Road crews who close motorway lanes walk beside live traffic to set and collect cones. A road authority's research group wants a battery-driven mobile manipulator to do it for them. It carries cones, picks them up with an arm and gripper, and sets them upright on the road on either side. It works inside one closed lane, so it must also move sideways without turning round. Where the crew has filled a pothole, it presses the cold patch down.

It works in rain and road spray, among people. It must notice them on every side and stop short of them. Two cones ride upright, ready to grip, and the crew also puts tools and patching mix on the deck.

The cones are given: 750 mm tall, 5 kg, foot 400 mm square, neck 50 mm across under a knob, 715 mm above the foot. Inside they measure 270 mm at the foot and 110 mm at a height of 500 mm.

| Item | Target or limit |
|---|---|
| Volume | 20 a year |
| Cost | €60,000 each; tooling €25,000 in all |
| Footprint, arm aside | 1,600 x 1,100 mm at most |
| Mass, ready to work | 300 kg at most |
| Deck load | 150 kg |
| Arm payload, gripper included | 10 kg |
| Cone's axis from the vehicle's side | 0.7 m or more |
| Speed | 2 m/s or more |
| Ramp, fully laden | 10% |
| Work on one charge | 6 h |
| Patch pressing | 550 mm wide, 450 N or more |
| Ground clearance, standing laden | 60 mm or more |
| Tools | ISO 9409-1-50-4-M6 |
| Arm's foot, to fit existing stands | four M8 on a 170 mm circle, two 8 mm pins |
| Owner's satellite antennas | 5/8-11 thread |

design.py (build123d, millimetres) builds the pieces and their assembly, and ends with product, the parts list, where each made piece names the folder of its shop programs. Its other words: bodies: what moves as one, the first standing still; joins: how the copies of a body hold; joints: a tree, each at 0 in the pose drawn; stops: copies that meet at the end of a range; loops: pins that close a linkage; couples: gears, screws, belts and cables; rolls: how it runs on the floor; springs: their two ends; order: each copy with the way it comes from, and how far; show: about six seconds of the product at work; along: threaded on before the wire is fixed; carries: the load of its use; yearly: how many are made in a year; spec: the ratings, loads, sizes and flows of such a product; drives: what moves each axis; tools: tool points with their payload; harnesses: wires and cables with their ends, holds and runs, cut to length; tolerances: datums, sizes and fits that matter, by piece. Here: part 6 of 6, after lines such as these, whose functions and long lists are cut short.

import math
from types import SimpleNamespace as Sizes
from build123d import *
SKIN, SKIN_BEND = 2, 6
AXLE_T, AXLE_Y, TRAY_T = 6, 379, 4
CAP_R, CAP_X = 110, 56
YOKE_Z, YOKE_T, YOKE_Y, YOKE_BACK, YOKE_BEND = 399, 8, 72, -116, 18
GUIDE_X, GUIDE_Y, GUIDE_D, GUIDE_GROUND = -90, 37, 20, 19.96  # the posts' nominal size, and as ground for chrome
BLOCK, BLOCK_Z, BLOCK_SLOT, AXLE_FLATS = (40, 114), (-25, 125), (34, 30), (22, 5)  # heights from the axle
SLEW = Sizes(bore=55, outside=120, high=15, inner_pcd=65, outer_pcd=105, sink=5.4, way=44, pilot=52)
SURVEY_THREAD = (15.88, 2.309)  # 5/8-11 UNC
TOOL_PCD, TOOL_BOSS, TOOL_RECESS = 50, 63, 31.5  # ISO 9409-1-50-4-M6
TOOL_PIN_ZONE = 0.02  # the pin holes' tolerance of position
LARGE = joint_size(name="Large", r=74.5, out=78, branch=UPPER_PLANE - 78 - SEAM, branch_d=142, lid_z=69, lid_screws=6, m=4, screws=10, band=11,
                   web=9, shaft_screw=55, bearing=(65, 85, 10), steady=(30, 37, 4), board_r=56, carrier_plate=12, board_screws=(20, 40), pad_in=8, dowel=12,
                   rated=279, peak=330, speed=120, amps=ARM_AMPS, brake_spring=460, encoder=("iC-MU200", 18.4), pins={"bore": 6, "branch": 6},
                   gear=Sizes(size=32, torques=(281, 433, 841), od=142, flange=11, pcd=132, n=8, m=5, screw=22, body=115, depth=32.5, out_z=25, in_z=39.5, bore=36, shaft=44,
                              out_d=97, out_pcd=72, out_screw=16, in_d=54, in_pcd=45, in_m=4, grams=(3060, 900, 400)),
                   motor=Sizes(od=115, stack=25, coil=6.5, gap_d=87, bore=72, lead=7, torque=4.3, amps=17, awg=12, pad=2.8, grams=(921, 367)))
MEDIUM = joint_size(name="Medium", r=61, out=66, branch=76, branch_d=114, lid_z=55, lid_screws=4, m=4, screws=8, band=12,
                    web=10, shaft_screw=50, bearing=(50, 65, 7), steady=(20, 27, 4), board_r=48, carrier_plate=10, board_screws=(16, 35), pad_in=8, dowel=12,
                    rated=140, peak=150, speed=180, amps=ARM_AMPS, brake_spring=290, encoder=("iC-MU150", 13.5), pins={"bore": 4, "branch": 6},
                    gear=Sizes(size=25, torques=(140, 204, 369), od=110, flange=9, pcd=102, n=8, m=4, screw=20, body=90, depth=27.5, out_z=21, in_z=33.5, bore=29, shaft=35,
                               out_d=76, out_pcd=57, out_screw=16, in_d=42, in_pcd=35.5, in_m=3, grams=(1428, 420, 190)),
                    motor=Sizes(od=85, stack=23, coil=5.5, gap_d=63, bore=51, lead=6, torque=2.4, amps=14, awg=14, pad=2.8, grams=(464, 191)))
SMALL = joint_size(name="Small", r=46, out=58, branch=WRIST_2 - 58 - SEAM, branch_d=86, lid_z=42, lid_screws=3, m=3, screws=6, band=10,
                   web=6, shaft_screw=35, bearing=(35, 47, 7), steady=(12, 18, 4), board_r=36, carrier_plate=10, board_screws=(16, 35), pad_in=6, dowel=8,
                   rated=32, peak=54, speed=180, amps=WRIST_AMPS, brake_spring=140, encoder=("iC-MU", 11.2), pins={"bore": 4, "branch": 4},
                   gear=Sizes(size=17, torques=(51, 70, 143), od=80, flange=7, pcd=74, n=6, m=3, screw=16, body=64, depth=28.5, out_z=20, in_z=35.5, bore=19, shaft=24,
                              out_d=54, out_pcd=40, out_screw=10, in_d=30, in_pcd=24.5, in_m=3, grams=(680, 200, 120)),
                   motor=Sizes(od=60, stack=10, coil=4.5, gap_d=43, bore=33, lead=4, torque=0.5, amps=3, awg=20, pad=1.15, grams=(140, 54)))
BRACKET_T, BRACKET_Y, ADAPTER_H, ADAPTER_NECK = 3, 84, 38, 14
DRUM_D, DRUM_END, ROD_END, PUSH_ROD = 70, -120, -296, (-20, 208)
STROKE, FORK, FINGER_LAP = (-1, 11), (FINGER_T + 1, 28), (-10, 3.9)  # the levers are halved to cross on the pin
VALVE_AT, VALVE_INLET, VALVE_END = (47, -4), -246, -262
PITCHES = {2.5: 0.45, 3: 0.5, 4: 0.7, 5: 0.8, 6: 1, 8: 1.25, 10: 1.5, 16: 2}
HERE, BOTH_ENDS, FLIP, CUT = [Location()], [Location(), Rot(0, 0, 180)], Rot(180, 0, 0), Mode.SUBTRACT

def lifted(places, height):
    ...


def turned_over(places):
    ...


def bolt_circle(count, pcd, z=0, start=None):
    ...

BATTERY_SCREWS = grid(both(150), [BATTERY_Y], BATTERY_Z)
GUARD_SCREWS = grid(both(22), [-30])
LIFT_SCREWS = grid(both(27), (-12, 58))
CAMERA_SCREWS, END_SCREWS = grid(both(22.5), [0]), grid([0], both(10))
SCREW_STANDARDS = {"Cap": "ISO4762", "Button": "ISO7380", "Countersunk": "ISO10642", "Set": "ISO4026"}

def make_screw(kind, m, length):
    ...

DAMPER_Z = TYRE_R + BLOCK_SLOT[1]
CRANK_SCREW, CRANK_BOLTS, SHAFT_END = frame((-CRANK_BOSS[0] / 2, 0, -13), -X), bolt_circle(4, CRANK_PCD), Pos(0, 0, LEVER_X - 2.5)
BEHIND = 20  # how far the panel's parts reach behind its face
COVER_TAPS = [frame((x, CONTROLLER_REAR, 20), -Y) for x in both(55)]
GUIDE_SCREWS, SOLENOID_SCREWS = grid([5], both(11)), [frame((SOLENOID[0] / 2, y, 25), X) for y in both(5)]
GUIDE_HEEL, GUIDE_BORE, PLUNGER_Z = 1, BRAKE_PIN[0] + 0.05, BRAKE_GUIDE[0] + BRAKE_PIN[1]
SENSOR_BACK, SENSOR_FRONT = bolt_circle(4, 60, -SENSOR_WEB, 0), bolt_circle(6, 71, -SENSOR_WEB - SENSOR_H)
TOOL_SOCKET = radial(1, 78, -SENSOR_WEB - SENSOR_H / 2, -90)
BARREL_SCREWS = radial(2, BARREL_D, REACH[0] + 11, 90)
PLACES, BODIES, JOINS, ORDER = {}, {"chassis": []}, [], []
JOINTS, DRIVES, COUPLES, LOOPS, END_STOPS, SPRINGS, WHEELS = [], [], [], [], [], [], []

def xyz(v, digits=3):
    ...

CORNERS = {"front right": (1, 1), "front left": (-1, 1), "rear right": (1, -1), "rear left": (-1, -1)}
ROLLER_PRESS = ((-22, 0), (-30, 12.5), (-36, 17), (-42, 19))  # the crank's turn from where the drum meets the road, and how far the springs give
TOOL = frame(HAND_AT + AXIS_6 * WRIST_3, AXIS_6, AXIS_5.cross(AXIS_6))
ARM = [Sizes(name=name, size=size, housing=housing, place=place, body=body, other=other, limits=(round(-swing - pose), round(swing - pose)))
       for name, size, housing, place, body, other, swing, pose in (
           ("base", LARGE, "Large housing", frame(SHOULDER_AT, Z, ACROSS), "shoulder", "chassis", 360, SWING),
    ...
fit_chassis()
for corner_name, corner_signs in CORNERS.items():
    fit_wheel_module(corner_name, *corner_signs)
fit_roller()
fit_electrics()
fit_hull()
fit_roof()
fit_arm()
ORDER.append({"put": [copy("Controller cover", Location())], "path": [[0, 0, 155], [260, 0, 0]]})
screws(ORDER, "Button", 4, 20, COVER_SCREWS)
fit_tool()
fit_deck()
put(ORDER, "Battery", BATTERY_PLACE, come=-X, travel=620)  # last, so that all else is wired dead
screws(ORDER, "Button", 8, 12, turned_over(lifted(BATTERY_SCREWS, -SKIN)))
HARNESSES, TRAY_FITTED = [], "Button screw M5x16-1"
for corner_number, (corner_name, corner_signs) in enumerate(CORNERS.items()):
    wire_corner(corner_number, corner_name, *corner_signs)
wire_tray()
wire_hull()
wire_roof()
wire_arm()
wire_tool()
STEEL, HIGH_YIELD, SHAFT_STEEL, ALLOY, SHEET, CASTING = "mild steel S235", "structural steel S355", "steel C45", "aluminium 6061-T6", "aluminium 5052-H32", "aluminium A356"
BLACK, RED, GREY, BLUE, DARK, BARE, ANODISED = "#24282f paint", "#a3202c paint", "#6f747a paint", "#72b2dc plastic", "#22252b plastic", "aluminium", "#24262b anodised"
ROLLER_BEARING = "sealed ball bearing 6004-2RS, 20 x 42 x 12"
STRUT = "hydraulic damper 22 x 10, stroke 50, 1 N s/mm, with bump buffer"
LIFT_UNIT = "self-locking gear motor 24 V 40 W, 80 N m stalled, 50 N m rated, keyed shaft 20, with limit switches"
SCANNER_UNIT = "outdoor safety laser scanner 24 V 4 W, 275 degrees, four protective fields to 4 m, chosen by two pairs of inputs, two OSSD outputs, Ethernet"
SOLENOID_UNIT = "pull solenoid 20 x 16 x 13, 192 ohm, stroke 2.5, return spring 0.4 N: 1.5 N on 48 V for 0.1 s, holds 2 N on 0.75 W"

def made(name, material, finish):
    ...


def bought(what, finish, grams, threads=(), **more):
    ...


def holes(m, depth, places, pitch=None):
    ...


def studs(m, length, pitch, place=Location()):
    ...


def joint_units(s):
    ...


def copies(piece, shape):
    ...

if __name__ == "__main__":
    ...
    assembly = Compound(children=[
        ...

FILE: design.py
        *copies("Button screw M4x10", make_screw("Button", 4, 10)),  # Button screw M4x10
        *copies("Button screw M4x12", make_screw("Button", 4, 12)),  # Button screw M4x12
        *copies("Button screw M4x20", make_screw("Button", 4, 20)),  # Button screw M4x20
        *copies("Button screw M4x6", make_screw("Button", 4, 6)),  # Button screw M4x6
        *copies("Button screw M4x8", make_screw("Button", 4, 8)),  # Button screw M4x8
        *copies("Button screw M5x10", make_screw("Button", 5, 10)),  # Button screw M5x10
        *copies("Button screw M5x12", make_screw("Button", 5, 12)),  # Button screw M5x12
        *copies("Button screw M5x16", make_screw("Button", 5, 16)),  # Button screw M5x16
        *copies("Button screw M5x25", make_screw("Button", 5, 25)),  # Button screw M5x25
        *copies("Button screw M6x10", make_screw("Button", 6, 10)),  # Button screw M6x10
        *copies("Button screw M6x12", make_screw("Button", 6, 12)),  # Button screw M6x12
        *copies("Button screw M6x16", make_screw("Button", 6, 16)),  # Button screw M6x16
        *copies("Button screw M6x20", make_screw("Button", 6, 20)),  # Button screw M6x20
        *copies("Button screw M6x30", make_screw("Button", 6, 30)),  # Button screw M6x30
        *copies("Button screw M8x12", make_screw("Button", 8, 12)),  # Button screw M8x12
        *copies("Button screw M8x20", make_screw("Button", 8, 20)),  # Button screw M8x20
        *copies("Button screw M8x25", make_screw("Button", 8, 25)),  # Button screw M8x25
        *copies("Cap screw M2.5x5", make_screw("Cap", 2.5, 5)),  # Cap screw M2.5x5
        *copies("Cap screw M2.5x16", make_screw("Cap", 2.5, 16)),  # Cap screw M2.5x16
        *copies("Cap screw M3x10", make_screw("Cap", 3, 10)),  # Cap screw M3x10
        *copies("Cap screw M3x16", make_screw("Cap", 3, 16)),  # Cap screw M3x16
        *copies("Cap screw M3x20", make_screw("Cap", 3, 20)),  # Cap screw M3x20
        *copies("Cap screw M3x35", make_screw("Cap", 3, 35)),  # Cap screw M3x35
        *copies("Cap screw M3x40", make_screw("Cap", 3, 40)),  # Cap screw M3x40
        *copies("Cap screw M3x50", make_screw("Cap", 3, 50)),  # Cap screw M3x50
        *copies("Cap screw M4x16", make_screw("Cap", 4, 16)),  # Cap screw M4x16
        *copies("Cap screw M4x20", make_screw("Cap", 4, 20)),  # Cap screw M4x20
        *copies("Cap screw M4x55", make_screw("Cap", 4, 55)),  # Cap screw M4x55
        *copies("Cap screw M4x12", make_screw("Cap", 4, 12)),  # Cap screw M4x12
        *copies("Cap screw M4x8", make_screw("Cap", 4, 8)),  # Cap screw M4x8
        *copies("Cap screw M5x16", make_screw("Cap", 5, 16)),  # Cap screw M5x16
        *copies("Cap screw M5x22", make_screw("Cap", 5, 22)),  # Cap screw M5x22
        *copies("Cap screw M5x30", make_screw("Cap", 5, 30)),  # Cap screw M5x30
        *copies("Cap screw M5x55", make_screw("Cap", 5, 55)),  # Cap screw M5x55
        *copies("Cap screw M5x70", make_screw("Cap", 5, 70)),  # Cap screw M5x70
        *copies("Cap screw M6x16", make_screw("Cap", 6, 16)),  # Cap screw M6x16
        *copies("Cap screw M6x20", make_screw("Cap", 6, 20)),  # Cap screw M6x20
        *copies("Cap screw M6x25", make_screw("Cap", 6, 25)),  # Cap screw M6x25
        *copies("Cap screw M6x45", make_screw("Cap", 6, 45)),  # Cap screw M6x45
        *copies("Cap screw M8x12", make_screw("Cap", 8, 12)),  # Cap screw M8x12
        *copies("Cap screw M8x20", make_screw("Cap", 8, 20)),  # Cap screw M8x20
        *copies("Cap screw M8x25", make_screw("Cap", 8, 25)),  # Cap screw M8x25
        *copies("Countersunk screw M3x10", make_screw("Countersunk", 3, 10)),  # Countersunk screw M3x10
        *copies("Countersunk screw M3x12", make_screw("Countersunk", 3, 12)),  # Countersunk screw M3x12
        *copies("Countersunk screw M4x12", make_screw("Countersunk", 4, 12)),  # Countersunk screw M4x12
        *copies("Countersunk screw M8x60", make_screw("Countersunk", 8, 60)),  # Countersunk screw M8x60
        *copies("Set screw M5x6", make_screw("Set", 5, 6)),  # Set screw M5x6
        *copies("Set screw M5x8", make_screw("Set", 5, 8)),  # Set screw M5x8
    ])

ALL_STEER = lambda angle: {f"{corner} steering": angle for corner in CORNERS}
POSE = lambda *angles: dict(zip((j.name for j in ARM), angles))

product = {
    "name": "Road cone placing mobile manipulator",
    "yearly": 20,
    "pieces": {
        "Axle plate": made("Axle plate", STEEL, BLACK),
        "Axle rib": made("Axle rib", STEEL, BLACK),
        "Axle rim": made("Axle rim", STEEL, BLACK),
        "Lower rail": made("Lower rail", STEEL, BLACK),
        "Upper rail": made("Upper rail", STEEL, BLACK),
        "Frame post": made("Frame post", STEEL, BLACK),
        "Deck bar": made("Deck bar", STEEL, BLACK),
        "Column bar": made("Column bar", STEEL, BLACK),
        "Hull lug": made("Hull lug", STEEL, BLACK),
        "Battery tray": made("Battery tray", STEEL, BLACK),
        "Motor hanger": made("Motor hanger", STEEL, BLACK),
        "Hanger post": made("Hanger post", STEEL, BLACK),
        "Cross member": made("Cross member", STEEL, BLACK),
        "Pivot sleeve": made("Pivot sleeve", STEEL, BLACK),
        "Crank boss": made("Crank boss", STEEL, "zinc steel"),
        "Pivot rod": made("Pivot rod", SHAFT_STEEL, "chrome"),
        "Leg": made("Leg", HIGH_YIELD, BLACK),
        "Leg shim": made("Leg shim", "stainless steel 304", "stainless steel"),
        "Leg shield": made("Leg shield", SHEET, BLACK),
        "Rebound buffer": made("Rebound buffer", "rubber NR", "black rubber"),
        "Roller drum": made("Roller drum", STEEL, BLACK),
        "Crank": made("Crank", STEEL, BLACK),
        "Column foot": made("Column foot", STEEL, BLACK),
        "Column": made("Column", STEEL, BLACK),
        "Column head": made("Column head", STEEL, BLACK),
        "Yoke": made("Yoke", HIGH_YIELD, RED),
        "Scanner bracket": made("Scanner bracket", STEEL, RED),
        "Spur plate": made("Spur plate", STEEL, RED),
        "Spur": made("Spur", STEEL, RED),
        "Roller axle": made("Roller axle", STEEL, "zinc steel"),
        "Guide post": made("Guide post", "hardened shaft steel", "chrome"),
        "Roller spring": made("Roller spring", "spring steel", "zinc steel"),
        "Wheel spring": made("Wheel spring", "spring steel", "#7a2028 paint"),
        "Steering gear": made("Steering gear", SHAFT_STEEL, "blackened steel"),
        "Steering pinion": made("Steering pinion", SHAFT_STEEL, "blackened steel"),
        "Finger": made("Finger", "aluminium 7075-T6", ANODISED),
        "Axle block": made("Axle block", ALLOY, ANODISED),
        "Steering hub": made("Steering hub", ALLOY, ANODISED),
        "Roller lever": made("Roller lever", ALLOY, ANODISED),
        "Torque tube": made("Torque tube", ALLOY, ANODISED),
        "Torque flange": made("Torque flange", ALLOY, ANODISED),
        "Roller end": made("Roller end", ALLOY, ANODISED),
        "Bearing cap": made("Bearing cap", ALLOY, BARE),
        "Lever cover": made("Lever cover", ALLOY, ANODISED),
        "Spring seat": made("Spring seat", ALLOY, ANODISED),
        "Mast collar": made("Mast collar", ALLOY, ANODISED),
        "Post foot": made("Post foot", ALLOY, ANODISED),
        "Pivot spacer": made("Pivot spacer", ALLOY, ANODISED),
        "Mast socket": made("Mast socket", ALLOY, ANODISED),
        "Mast": made("Mast", ALLOY, ANODISED),
        "Antenna stud": made("Antenna stud", ALLOY, ANODISED),
        "Front post": made("Front post", ALLOY, ANODISED),
        "Top plate": made("Top plate", ALLOY, ANODISED),
        "Hatch": made("Hatch", ALLOY, ANODISED),
        "Mast doubler": made("Mast doubler", ALLOY, ANODISED),
        "Deck post": made("Deck post", ALLOY, ANODISED),
        "Servo mount": made("Servo mount", ALLOY, BARE),
        "Roller spacer": made("Roller spacer", ALLOY, BARE),
        "Electronics tray": made("Electronics tray", ALLOY, BARE),
        "Tray rim": made("Tray rim", SHEET, BARE),
        "Sub plate": made("Sub plate", ALLOY, BARE),
        "Deck frame": made("Deck frame", ALLOY, BARE),
        "Deck plate": made("Deck plate", ALLOY, BARE),
        "Deck pad": made("Deck pad", ALLOY, BARE),
        "Cross fin": made("Cross fin", ALLOY, BARE),
        "Long fin": made("Long fin", ALLOY, BARE),
        "Rail post": made("Rail post", ALLOY, BARE),
        "Cross rail": made("Cross rail", ALLOY, BARE),
        "Riser": made("Riser", ALLOY, BARE),
        "Foot": made("Foot", ALLOY, BARE),
        "Shoulder ring": made("Shoulder ring", ALLOY, BARE),
        "Elbow ring": made("Elbow ring", ALLOY, BARE),
        "Forearm root ring": made("Forearm root ring", ALLOY, BARE),
        "Forearm ring": made("Forearm ring", ALLOY, BARE),
        "Upper arm tube": made("Upper arm tube", ALLOY, BARE),
        "Forearm tube": made("Forearm tube", ALLOY, BARE),
        "Sensor housing": made("Sensor housing", ALLOY, BARE),
        "Tool flange": made("Tool flange", ALLOY, BARE),
        "Push rod": made("Push rod", ALLOY, BARE),
        "Rear nose": made("Rear nose", SHEET, BLACK),
        "Front nose": made("Front nose", SHEET, BLACK),
        "Shoulder panel": made("Shoulder panel", SHEET, BLACK),
        "Right skirt": made("Right skirt", SHEET, BLACK),
        "Left skirt": made("Left skirt", SHEET, BLACK),
        "Sill": made("Sill", SHEET, BLACK),
        "Roof trim": made("Roof trim", SHEET, BLACK),
        "Front cover": made("Front cover", SHEET, BLACK),
        "Scanner guard": made("Scanner guard", SHEET, "#17191d paint"),
        "Camera bracket": made("Camera bracket", SHEET, BLACK),
        "Control panel": made("Control panel", SHEET, "#c3ced8 paint"),
        "Hub cap": made("Hub cap", SHEET, "#666d77 paint"),
        "Panel frame": made("Panel frame", SHEET, BARE),
        "Panel gasket": made("Panel gasket", "foam", "black rubber"),
        "Hatch gasket": made("Hatch gasket", "rubber EPDM", "black rubber"),
        "Roof seal": made("Roof seal", "foam", "black rubber"),
        "Controller seal": made("Controller seal", "foam", "black rubber"),
        "Tool adapter": made("Tool adapter", ALLOY, "#1d3c5a paint"),
        "Reach tube": made("Reach tube", ALLOY, "#1b2f66 paint"),
        "Side grip": made("Side grip", "PA12", DARK),
        "Controller cover": made("Controller cover", "PA12", DARK),
        "Conduit guide": made("Conduit guide", "PA12", DARK),
        "High conduit strap": made("High conduit strap", "PA12", DARK),
        "Low conduit strap": made("Low conduit strap", "PA12", DARK),
        "Gripper body": made("Gripper body", "PA12", "#1c2236 plastic"),
        "Finger head": made("Finger head", "PA12", "#1c2750 plastic"),
        "Conduit foot": made("Conduit foot", "PA12", DARK),
        "Conduit end": made("Conduit end", "PA12", DARK),
        "Shaft cap": made("Shaft cap", ALLOY, BARE),
        "Jaw pad": made("Jaw pad", "rubber EPDM", "black rubber"),
        "Large housing": made("Large housing", CASTING, GREY),
        "Medium housing": made("Medium housing", CASTING, GREY),
        "Small housing": made("Small housing", CASTING, GREY),
        "Long small housing": made("Long small housing", CASTING, GREY),
        "Elbow": made("Elbow", CASTING, GREY),
        "Large lid": made("Large lid", "PA12", BLUE),
        "Large lid gasket": made("Large lid gasket", "rubber EPDM", "black rubber"),
        "Large flat ring": made("Large flat ring", "rubber EPDM", "black rubber"),
        "Large wear ring": made("Large wear ring", "PTFE", "#55585c plastic"),
        "Large output flange": made("Large output flange", ALLOY, BARE),
        "Large cable tube": made("Large cable tube", ALLOY, BARE),
        "Large cable liner": made("Large cable liner", "PA12", DARK),
        "Large tie bridge": made("Large tie bridge", ALLOY, BLACK),
        "Large motor can": made("Large motor can", ALLOY, BARE),
        "Large rotor shaft": made("Large rotor shaft", SHAFT_STEEL, "blackened steel"),
        "Large brake star": made("Large brake star", "stainless steel 304", "stainless steel"),
        "Large brake hub": made("Large brake hub", SHAFT_STEEL, "blackened steel"),
        "Large board carrier": made("Large board carrier", ALLOY, BARE),
        "Large heat pad": made("Large heat pad", "silicone", "#8a8f96 plastic"),
        "Large joint board": made("Large joint board", "FR4", "green"),
        "Medium lid": made("Medium lid", "PA12", BLUE),
        "Medium lid gasket": made("Medium lid gasket", "rubber EPDM", "black rubber"),
        "Medium flat ring": made("Medium flat ring", "rubber EPDM", "black rubber"),
        "Medium wear ring": made("Medium wear ring", "PTFE", "#55585c plastic"),
        "Medium output flange": made("Medium output flange", ALLOY, BARE),
        "Medium cable tube": made("Medium cable tube", ALLOY, BARE),
        "Medium cable liner": made("Medium cable liner", "PA12", DARK),
        "Medium tie bridge": made("Medium tie bridge", ALLOY, BLACK),
        "Medium motor can": made("Medium motor can", ALLOY, BARE),
        "Medium rotor shaft": made("Medium rotor shaft", SHAFT_STEEL, "blackened steel"),
        "Medium brake star": made("Medium brake star", "stainless steel 304", "stainless steel"),
        "Medium brake hub": made("Medium brake hub", SHAFT_STEEL, "blackened steel"),
        "Medium board carrier": made("Medium board carrier", ALLOY, BARE),
        "Medium heat pad": made("Medium heat pad", "silicone", "#8a8f96 plastic"),
        "Medium joint board": made("Medium joint board", "FR4", "green"),
        "Small lid": made("Small lid", "PA12", BLUE),
        "Small lid gasket": made("Small lid gasket", "rubber EPDM", "black rubber"),
        "Small flat ring": made("Small flat ring", "rubber EPDM", "black rubber"),
        "Small wear ring": made("Small wear ring", "PTFE", "#55585c plastic"),
        "Small output flange": made("Small output flange", ALLOY, BARE),
        "Small cable tube": made("Small cable tube", ALLOY, BARE),
        "Small cable liner": made("Small cable liner", "PA12", DARK),
        "Small tie bridge": made("Small tie bridge", ALLOY, BLACK),
        "Small motor can": made("Small motor can", ALLOY, BARE),
        "Small rotor shaft": made("Small rotor shaft", SHAFT_STEEL, "blackened steel"),
        "Small brake star": made("Small brake star", "stainless steel 304", "stainless steel"),
        "Small brake hub": made("Small brake hub", SHAFT_STEEL, "blackened steel"),
        "Small board carrier": made("Small board carrier", ALLOY, BARE),
        "Small heat pad": made("Small heat pad", "silicone", "#8a8f96 plastic"),
        "Small joint board": made("Small joint board", "FR4", "green"),
        "Power board": made("Power board", "FR4", "green"),
        "Brake guide": made("Brake guide", ALLOY, ANODISED),
        "Brake solenoid": bought(SOLENOID_UNIT, "zinc steel", 20, holes(2.5, 2.8, SOLENOID_SCREWS)),
        "Brake plunger": bought(SOLENOID_UNIT, "steel", 3, studs(3, 4, PITCHES[3], Pos(0, 0, PLUNGER_Z))),
        "Brake pin": bought("hardened pull dowel 5 x 12 to DIN 7979, tapped M3", "steel", 1.5, holes(3, 6, [Pos(0, 0, PLUNGER_Z)])),
        "Force sensor": bought("six-axis force and torque sensor 48 V, RS-485, 78 x 20", "steel", 260, holes(4, 8, SENSOR_BACK) + holes(3, 7, turned_over(SENSOR_FRONT)) + holes(8, 7, TOOL_SOCKET, 1)),
        "Tool socket": bought("M8 socket, 8 pins, 24 V", "nickel", 4, studs(8, 6, 1)),
        "Steering bearing outer ring": bought("bolted crossed roller bearing 55 x 120 x 15, static 29.5 kN, sealed", "steel", 631),
        "Steering bearing inner ring": bought("bolted crossed roller bearing 55 x 120 x 15, static 29.5 kN, sealed", "steel", 369, holes(5, SLEW.high, bolt_circle(8, SLEW.inner_pcd, SLEW.high, 0))),
        "Steering servo": bought("brushless servo 48 V 100 W with planetary gearbox 45 to 1, 12 N m, keyed shaft 14, brake and absolute encoder", DARK, 1300),
        "Steering servo shaft": bought("brushless servo 48 V 100 W with planetary gearbox 45 to 1, 12 N m, keyed shaft 14, brake and absolute encoder", "steel", 80),
        "Hub motor stator": bought("brushless hub motor wheel 48 V 500 W, 30 N m, Hall sensors, power-off brake, pneumatic tyre 340 x 120", "blackened steel", 2900, studs(16, 13, 2, Pos(0, 0, GUIDE_X - BLOCK[0] / 2 + 1))),
        "Hub motor rotor": bought("brushless hub motor wheel 48 V 500 W, 30 N m, Hall sensors, power-off brake, pneumatic tyre 340 x 120", BLACK, 2600, holes(5, 10, bolt_circle(3, 50, CAP_X))),
        "Tyre": bought("brushless hub motor wheel 48 V 500 W, 30 N m, Hall sensors, power-off brake, pneumatic tyre 340 x 120", "black rubber", 1900, material="rubber"),
        "Axle nut": {"bought": "ISO4035 M16"},
        "Lock nut M5": {"bought": "ISO7040 M5"},
        "Lock nut M4": {"bought": "ISO10511 M4"},
        "Axle washer": {"bought": "ISO7089 M16"},
        "Weld nut M8": bought("hexagon weld nut M8 to DIN 929", "steel", 6, holes(8, 6.5, [FLIP]), material=STEEL),
        "Guide bush": bought("sealed linear ball bush 20 x 32 x 42, static 1370 N", "steel", 87),
        "Guide wiper": bought("press-in shaft wiper 20 x 32 x 5", "black rubber", 4, material="rubber NBR"),
        "Spring washer": {"bought": "ISO7089 M20"},
        "Washer M6": {"bought": "ISO7089 M6"},
        "Damper": bought(STRUT, BLACK, 130, studs(8, 10, 1.25, Pos(0, 0, DAMPER_Z))),
        "Damper rod": bought(STRUT, "chrome", 95, holes(6, 10, [Pos(0, 0, YOKE_Z)])),
        "Bump buffer": bought(STRUT, "black rubber", 7, material="rubber"),
        "Pivot bush": bought("flanged polymer plain bush 20 x 23 x 16.5", "#55585c plastic", 3, material="acetal (POM)"),
        "Roller bearing outer ring": bought(ROLLER_BEARING, "steel", 46),
        "Roller bearing inner ring": bought(ROLLER_BEARING, "steel", 23),
        "Lift motor": bought(LIFT_UNIT, "#c9cdd2 paint", 2100, holes(6, 12, turned_over(LIFT_SCREWS))),
        "Lift motor shaft": bought(LIFT_UNIT, "steel", 130, holes(6, 14, [SHAFT_END])),
        "Crank pin": {"bought": "ISO2338 12x24"},
        "Lever pin": {"bought": "ISO2338 6x40"},
        "Foot pin": {"bought": "ISO2338 8x18"},
        "Tool pin": {"bought": "ISO2338 6x14"},
        "Cross pin": {"bought": "ISO2338 5x18"},
        **{name: {"bought": f"ISO2338 {name.split()[-1]}"} for name in PLACES if name.startswith("Dowel")},
        "Insert M3": {"bought": "INSERT M3x6"},
        "Large washer": bought("large washer 6.4 x 30 x 2", "zinc steel", 10),
        "Rivet nut": bought("flush rivet nut M5", "zinc steel", 2, holes(5, 12, HERE)),
        "Clinch nut M4": {"bought": "CLINCH M4"},
        "Clinch nut M5": {"bought": "CLINCH M5"},
        "Board spacer": bought("nylon spacer 3.2 x 6 x 8", "white plastic", 0.2, material="PA6"),
        "Controller spacer": bought("aluminium spacer 6.4 x 14 x 4", BARE, 1.3, material=ALLOY),
        "Panel spacer": bought("aluminium spacer 4.3 x 8 x 3.5", BARE, 0.35, material=ALLOY),
        "Bridge spacer": bought("aluminium spacer 3.2 x 6 x 15", BARE, 0.8, material=ALLOY),
        "Board shim": bought("shim rings 3 x 6 to DIN 988, a pack of 1.1 to 1.35", "steel", 0.2),
        "Battery": bought("sealed LiFePO4 battery 48 V 30 Ah, 60 A, with BMS protection, thermistor, fuse and touch-proof M40 socket, IP67", DARK, 15500, holes(8, 14, [Pos(p.position.X, 0) * FLIP for p in BATTERY_SCREWS])),

        "Motor drive": bought("brushless CAN servo drive 48 V, 9 A, 25 A peak, with brake output, two-channel safe stop input (SS1, then STO) and safe speed over CANopen Safety", DARK, 240),
        "Contactor": bought("double-pole safety contactor 48 V 80 A with mirror contact, remote battery isolator, precharge, and 80 V fuses of 60 A (main), 40 A, 15 A and twice 10 A", DARK, 650),
        "Computer": bought("fanless Linux computer 24 V 45 W with CAN and inertial unit", BARE, 1200),
        "Converter": bought("DC converter 48 V to 24 V 300 W, fused outputs and input monitor", BARE, 600),
        "Router": bought("wireless router 24 V 8 W", DARK, 300),
        "Receiver": bought("RTK satellite receiver for two antennas, USB 5 V 1 W", DARK, 120),
        "Safety relay": bought("configurable two-channel safety relay 24 V with OSSD inputs, instant and delayed outputs, contactor feedback, field selection outputs, "
                               "speed monitor on CANopen Safety, and radio stop receiver", "yellow plastic", 380),
        "Panel module": bought("USB input and output module 24 V with hub, valve output and reversing motor output", DARK, 350),
        "Arm controller": bought("robot arm DC controller 48 V 615 W, IP54, with two-channel stop input and fan-cooled heat sink", BARE, 4300, holes(4, 12, COVER_TAPS)),
        "Compressor": bought("air compressor 24 V 90 W, 6 bar, with tank and pressure switch", DARK, 2200),
        "Air manifold": bought("air manifold with filter regulator, 6 bar, push-in fittings", "#22324a plastic", 700),
        "Selector": bought("selector switch 16 mm 24 V", DARK, 12, studs(16, BEHIND, 1)),
        "Green button": bought("lit square push button 16 mm 24 V, green", "#14876c plastic", 10, studs(16, BEHIND, 1)),
        "Blue button": bought("lit square push button 16 mm 24 V, blue", "#1f5fc0 plastic", 10, studs(16, BEHIND, 1)),
        "Amber button": bought("lit square push button 16 mm 24 V, amber", "#e08a2c plastic", 10, studs(16, BEHIND, 1)),
        "Key switch": bought("key switch 16 mm 24 V with its key", "nickel", 25, studs(16, BEHIND, 1)),
        "Blanking cap": bought("blanking cap 16 mm", DARK, 3, studs(16, 8, 1)),
        "Data port": bought("sealed panel USB socket 24 mm", DARK, 25, studs(24, BEHIND, 1)),
        "Charge port": bought("sealed charging socket 24 mm, 58 V 10 A, with cap", DARK, 30, studs(24, BEHIND, 1)),
        "Voltmeter": bought("panel voltmeter 0 to 60 V", "#33181c plastic", 20, studs(24, BEHIND, 1)),
        "Main switch": bought("on-off key switch 24 mm 24 V with weather cap", DARK, 40, studs(24, BEHIND, 1)),
        "Lamp": bought("panel LED lamp 8 mm 24 V", "chrome", 4, studs(8, BEHIND, 1)),
        "Radio dome": bought("dome antenna for Wi-Fi and mobile radio, stud mount", DARK, 330, studs(24, BEHIND, 1)),
        "Ring nut M8": bought("panel nut M8 x 1", "nickel", 2, holes(8, 4, [FLIP], 1)),
        "Ring nut M16": bought("panel nut M16 x 1", "nickel", 4, holes(16, 4, [FLIP], 1)),
        "Ring nut M22": bought("panel nut M22 x 1", "nickel", 5, holes(22, 4, [FLIP], 1)),
        "Ring nut M24": bought("panel nut M24 x 1", "nickel", 6, holes(24, 4, [FLIP], 1)),
        "Stop button": bought("emergency stop button 22 mm, 32 mm head, twist release, 2 NC, 24 V", "#d8202c plastic", 55, studs(22, 20, 1)),
        "Stop legend": bought("emergency stop legend disc 22 x 56", "#f0d21e plastic", 3),
        "Light strip": bought("LED light strip 24 V 2 W, 165 long", "#4646c8 plastic", 12),
        "Hole plug": bought("snap-in hole plug 9.5", "white plastic", 1, material="LDPE"),
        "Antenna base": bought("survey GNSS antenna 152 mm, 5/8-11 mount", DARK, 300, holes(SURVEY_THREAD[0], 12, [Pos(0, 0, 5) * FLIP], SURVEY_THREAD[1])),
        "Antenna radome": bought("survey GNSS antenna 152 mm, 5/8-11 mount", "#dfe3f2 plastic", 100),
        "Heading antenna": bought("helical GNSS antenna 42 x 62, 5/8-11 mount", DARK, 60, holes(SURVEY_THREAD[0], 12, [Pos(0, 0, 5) * FLIP], SURVEY_THREAD[1])),
        "Scanner": bought(SCANNER_UNIT, "#c8c8b8 paint", 300, holes(4, 8, turned_over(lifted(GUARD_SCREWS, SKIN)))),
        "Scanner optics": bought(SCANNER_UNIT, "black plastic", 80),
        "Handle": bought("bow handle, 100 between holes", "black plastic", 45, material="PA6-GF30"),
        "Tack weld": bought("aluminium filler rod ER5356, laid as a TIG tack", BARE, 2, material=SHEET),
        "Tube plug": bought("square tube plug 40 x 2", "black plastic", 9, material="LDPE"),
        "Depth camera": bought("stereo depth camera 5 V 3 W", DARK, 120, holes(3, 6, turned_over(CAMERA_SCREWS))),
        "Air cylinder": bought("single-acting through-rod air cylinder, bore 40, stroke 12, pulls 650 N at 6 bar, spring extends, vented", "#30363c paint", 520, holes(5, 11, lifted(BARREL_SCREWS, -8)) + holes(8, 8, [Pos(*VALVE_AT, DRUM_END) * FLIP], 1)),
        "Piston rod": bought("single-acting through-rod air cylinder, bore 40, stroke 12, pulls 650 N at 6 bar, spring extends, vented", "steel", 200, studs(8, 14, 1.25, Pos(0, 0, PUSH_ROD[0]) * FLIP)),
        "Valve nipple": bought("brass double nipple M8 x 1", "brass", 30, studs(8, 7, 1, Pos(0, 0, DRUM_END) * FLIP) + studs(8, 7, 1, Pos(0, 0, DRUM_END - 18))),
        "Tool valve": bought("in-line 3/2 solenoid air valve 24 V 2 W, normally open", "stainless steel", 150, holes(8, 8, [Pos(0, 0, DRUM_END - 18)], 1) + holes(5, 6, [Pos(0, 0, VALVE_INLET) * FLIP])),
        "Non-return valve": bought("non-return valve M5 with push-in elbow for a 4 mm hose, opening toward the thread", "brass", 10, studs(5, 5, PITCHES[5], Pos(0, 0, VALVE_INLET) * FLIP)),
        "Hub grommet": bought("rubber sleeve grommet 44 x 12", "black rubber", 6, material="rubber"),
        "Grommet": bought("gripping grommet M25, for a bundle of 5 to 7", "black rubber", 3, material="rubber"),
        "Hub seal": bought("sealing membrane grommet 44, for a cable of 7.5", "black rubber", 8, material="rubber EPDM"),
        "Battery seal": bought("sealing grommet M20, IP67, for a cable of 7 to 10", "black rubber", 2, material="rubber EPDM"),
        "Cable seal": bought("sealing grommet M20, IP67, for a cable of 5 to 7", "black rubber", 2, material="rubber EPDM"),
        "Aerial seal": bought("sealing grommet M20, IP67, for a cable of 2.5 to 4", "black rubber", 2, material="rubber EPDM"),
        "Tool seal": bought("slit sealing grommet M20, IP65, for two cables with plugs", "black rubber", 2, material="rubber EPDM"),
        "Blind seal": bought("blind sealing grommet M20, IP67", "black rubber", 2, material="rubber EPDM"),
        "Floor seal": bought("self-adhesive soft closed-cell EPDM sponge profile 15 x 8", "black rubber", 64, material="foam"),
        "Drain": bought("labyrinth drain plug M8, IP66", "nickel", 6, studs(8, TRAY_T, PITCHES[8])),
        "Tray seal": bought("self-adhesive closed-cell EPDM sponge strip 6 x 5", "black rubber", 4, material="foam"),
        "Lug pad": bought("rubber spacer 6.6 x 15 x 8", "black rubber", 2, material="rubber EPDM"),
        "Tie mount": bought("self-adhesive cable tie mount 20 x 20", "black plastic", 1, material="PA6"),
        **joint_units(LARGE), **joint_units(MEDIUM), **joint_units(SMALL),
        # Cap screws are class 12.9, zinc flake; the others A4-80. All, and the axle nuts, go in with medium threadlocker, which also seals the roof's holes.
        **{name: {"bought": f"{SCREW_STANDARDS[name.split()[0]]} {name.split()[-1]}", "finish": "zinc steel" if "Cap" in name else "stainless steel"} for name in PLACES if " screw " in name},
        "Cap screw M8x20": {"bought": "ISO4762 M8x20", "finish": "blackened steel"},
    },
    "bodies": BODIES, "joins": JOINS, "joints": JOINTS, "drives": DRIVES, "couples": COUPLES, "loops": LOOPS, "stops": END_STOPS, "springs": SPRINGS,
    "rolls": {"along": [0, 1, 0], "wheels": WHEELS},
    "tools": [{"on": "Tool flange-1", "at": xyz(TOOL.position), "payload_kg": 10}],
    # These dowel holes are finish-reamed through both pieces once the gears' backlash is set; the mount's are then eased to a sliding fit.
    "tolerances": {"together": [["Servo mount", "Axle plate"]],
                   # The tool's pilot and pin go in together, so each pin hole is placed closely to its piece's register.
                   "Tool flange": {"datums": [[TOOL_PCD / 2, 0, 0], [TOOL_RECESS / 2, 0, -2]], "features": [{"at": [0, TOOL_PCD / 2, -3], "position": TOOL_PIN_ZONE}]},
                   "Tool adapter": {"datums": [[TOOL_PCD / 2, 0, BRACKET_T], [TOOL_RECESS / 2, 0, -2]], "features": [{"at": [0, TOOL_PCD / 2, 6], "position": TOOL_PIN_ZONE}]}},
    "carries": [{"on": ["Deck plate-1"], "newtons": 1470}],  # the 150 kg that the brief asks for, spread evenly; on one side it could overload the guide bushes and yokes
    # Supply rails
    #   48 V, 57.5 A, fuse 60 A, AWG6: battery, by its plug, to the contactor unit, whose isolator the main switch works. With it off, only the charging socket (10 A) is live.
    #   48 V, 38 A, fuse 40 A, AWG8: contactor to the power board, and from there to eight CAN drives (fuses of 10 A, 80 V).
    #     Each wheel drive is set to draw 7 A at most: rated torque up to 1.6 m/s, two thirds of it at 2.5 m/s.
    #   48 V, 13 A, fuse 15 A, AWG14: contactor to the arm's controller.
    #   48 V, 6.5 A, fuse 10 A, AWG16, ahead of the contactor: to the converter.
    #   24 V, 12.5 A: converter, fused outlets to computer, router, safety relay (and through it the scanners), panel module and compressor.
    #   48 V and RS-485, limited to 13 A, two AWG18 a pole: arm controller to the base, shoulder and elbow boards in a chain.
    #   48 V and RS-485, fuse 8 A on the elbow's board, AWG18: on to the three wrists and the force sensor. 8 V, 5 V and 3.3 V are made on each board.
    # Drivers and inputs
    #   Hub motors and steering servos: one drive each; phases, sensors and brake share the "motor" lead.
    #   Arm motors (J4 to J6), pin brakes (J3) and both encoder rings (heads under the board): their joint's board.
    #     It backs the star off the pin, gives the solenoid 48 V for 0.1 s, and then holds it at a quarter of that by pulses.
    #   Stop buttons and both scanners: two channels each to the safety relay. At once it cuts the roller lift and opens the stop inputs of the arm's controller
    #     and of all eight drives (STOP_A and STOP_B, through the power board), which brake with their motors: 0.75 s from 2.5 m/s, fully laden.
    #     0.8 s later it drops the contactor (stop category 1), which lets all brakes fall. It resets only if the contactor's mirror contact has closed, and reports on the CAN bus.
    #   Scanner fields: the relay chooses them by the drives' safe speeds. They reach 0.4 m from the hull up to 0.5 m/s, 0.7 m to 1 m/s, 1.2 m to 1.6 m/s and 2.3 m to 2.5 m/s.
    #     The arm works only at rest, limited in force and speed, and sets its cones 0.8 m from the hull, outside the smallest field; the base creeps away from them.
    #   Panel buttons, lamps, ports, light strips, roller lift and tool valve: the panel module. Without current the valve passes air, so a cone stays gripped.
    #   Camera: the computer, over 6.3 m of active cable that loses 0.25 V. The controller's fan: the controller.
    "harnesses": HARNESSES,
    "order": ORDER,
    "show": [
        {"move": {"roll": 600, **ALL_STEER(0), **POSE(70, 20, -15, 45, 50, 0)}, "seconds": 1.2},  # drives to the cone's place
        {"move": {**POSE(139, 22, -38, 79, 91, 0), "grip": STROKE[1]}, "seconds": 0.9},  # beside the tip of the cone on the left holder
        {"move": POSE(146, 31, -50, 82, 82, 0), "seconds": 0.5},
        {"move": {"grip": 3.3}, "seconds": 0.3},  # takes it by the neck, under its knob
        {"move": POSE(147, 40, -39, 62, 83, 0), "seconds": 0.35},  # lifts it straight off the holder
        {"move": POSE(147, 44, -25, 44, 83, 0), "seconds": 0.35},
        {"move": POSE(147, 43, -7, 27, 83, 0), "seconds": 0.35},
        {"move": POSE(145, 45, 0, 18, 78, 0), "seconds": 0.4},  # carries it high until its foot is past the fins
        {"move": POSE(129, 35, 6, 22, 59, 0), "seconds": 0.9},
        {"move": POSE(118, 9, -5, 59, 36, 0), "seconds": 1.4},
        {"move": POSE(120, -55, 21, 97, 26, 0), "seconds": 2.3},  # sets it upright on the road
        {"move": {"grip": STROKE[1]}, "seconds": 0.3},
        {"move": POSE(114, -55, 21, 97, 33, 0), "seconds": 0.3},
        {"move": {**POSE(70, 10, 0, 40, 20, 0), **ALL_STEER(90)}, "seconds": 1},  # wheels set to move sideways
        {"move": {**POSE(0, 0, 0, 0, 0, 0), **ALL_STEER(0), "grip": 0, "roller lift": ROLLER_PRESS[0][0]}, "seconds": 1.6},
        *({"move": {"roller lift": turn, "roller float": give}, "seconds": 0.4, "steady": True} for turn, give in ROLLER_PRESS[1:]),  # presses the drum on the road
        {"move": {"roll": 1100, "roller": -380}, "seconds": 1},  # rolls the patch
    ],
    "spec": {"grams": 235000, "volts": 48, "run_hours": 6, "mates": [["Tool flange-1", "PCD 50"], ["Foot-1", "PCD 170"]]},
}
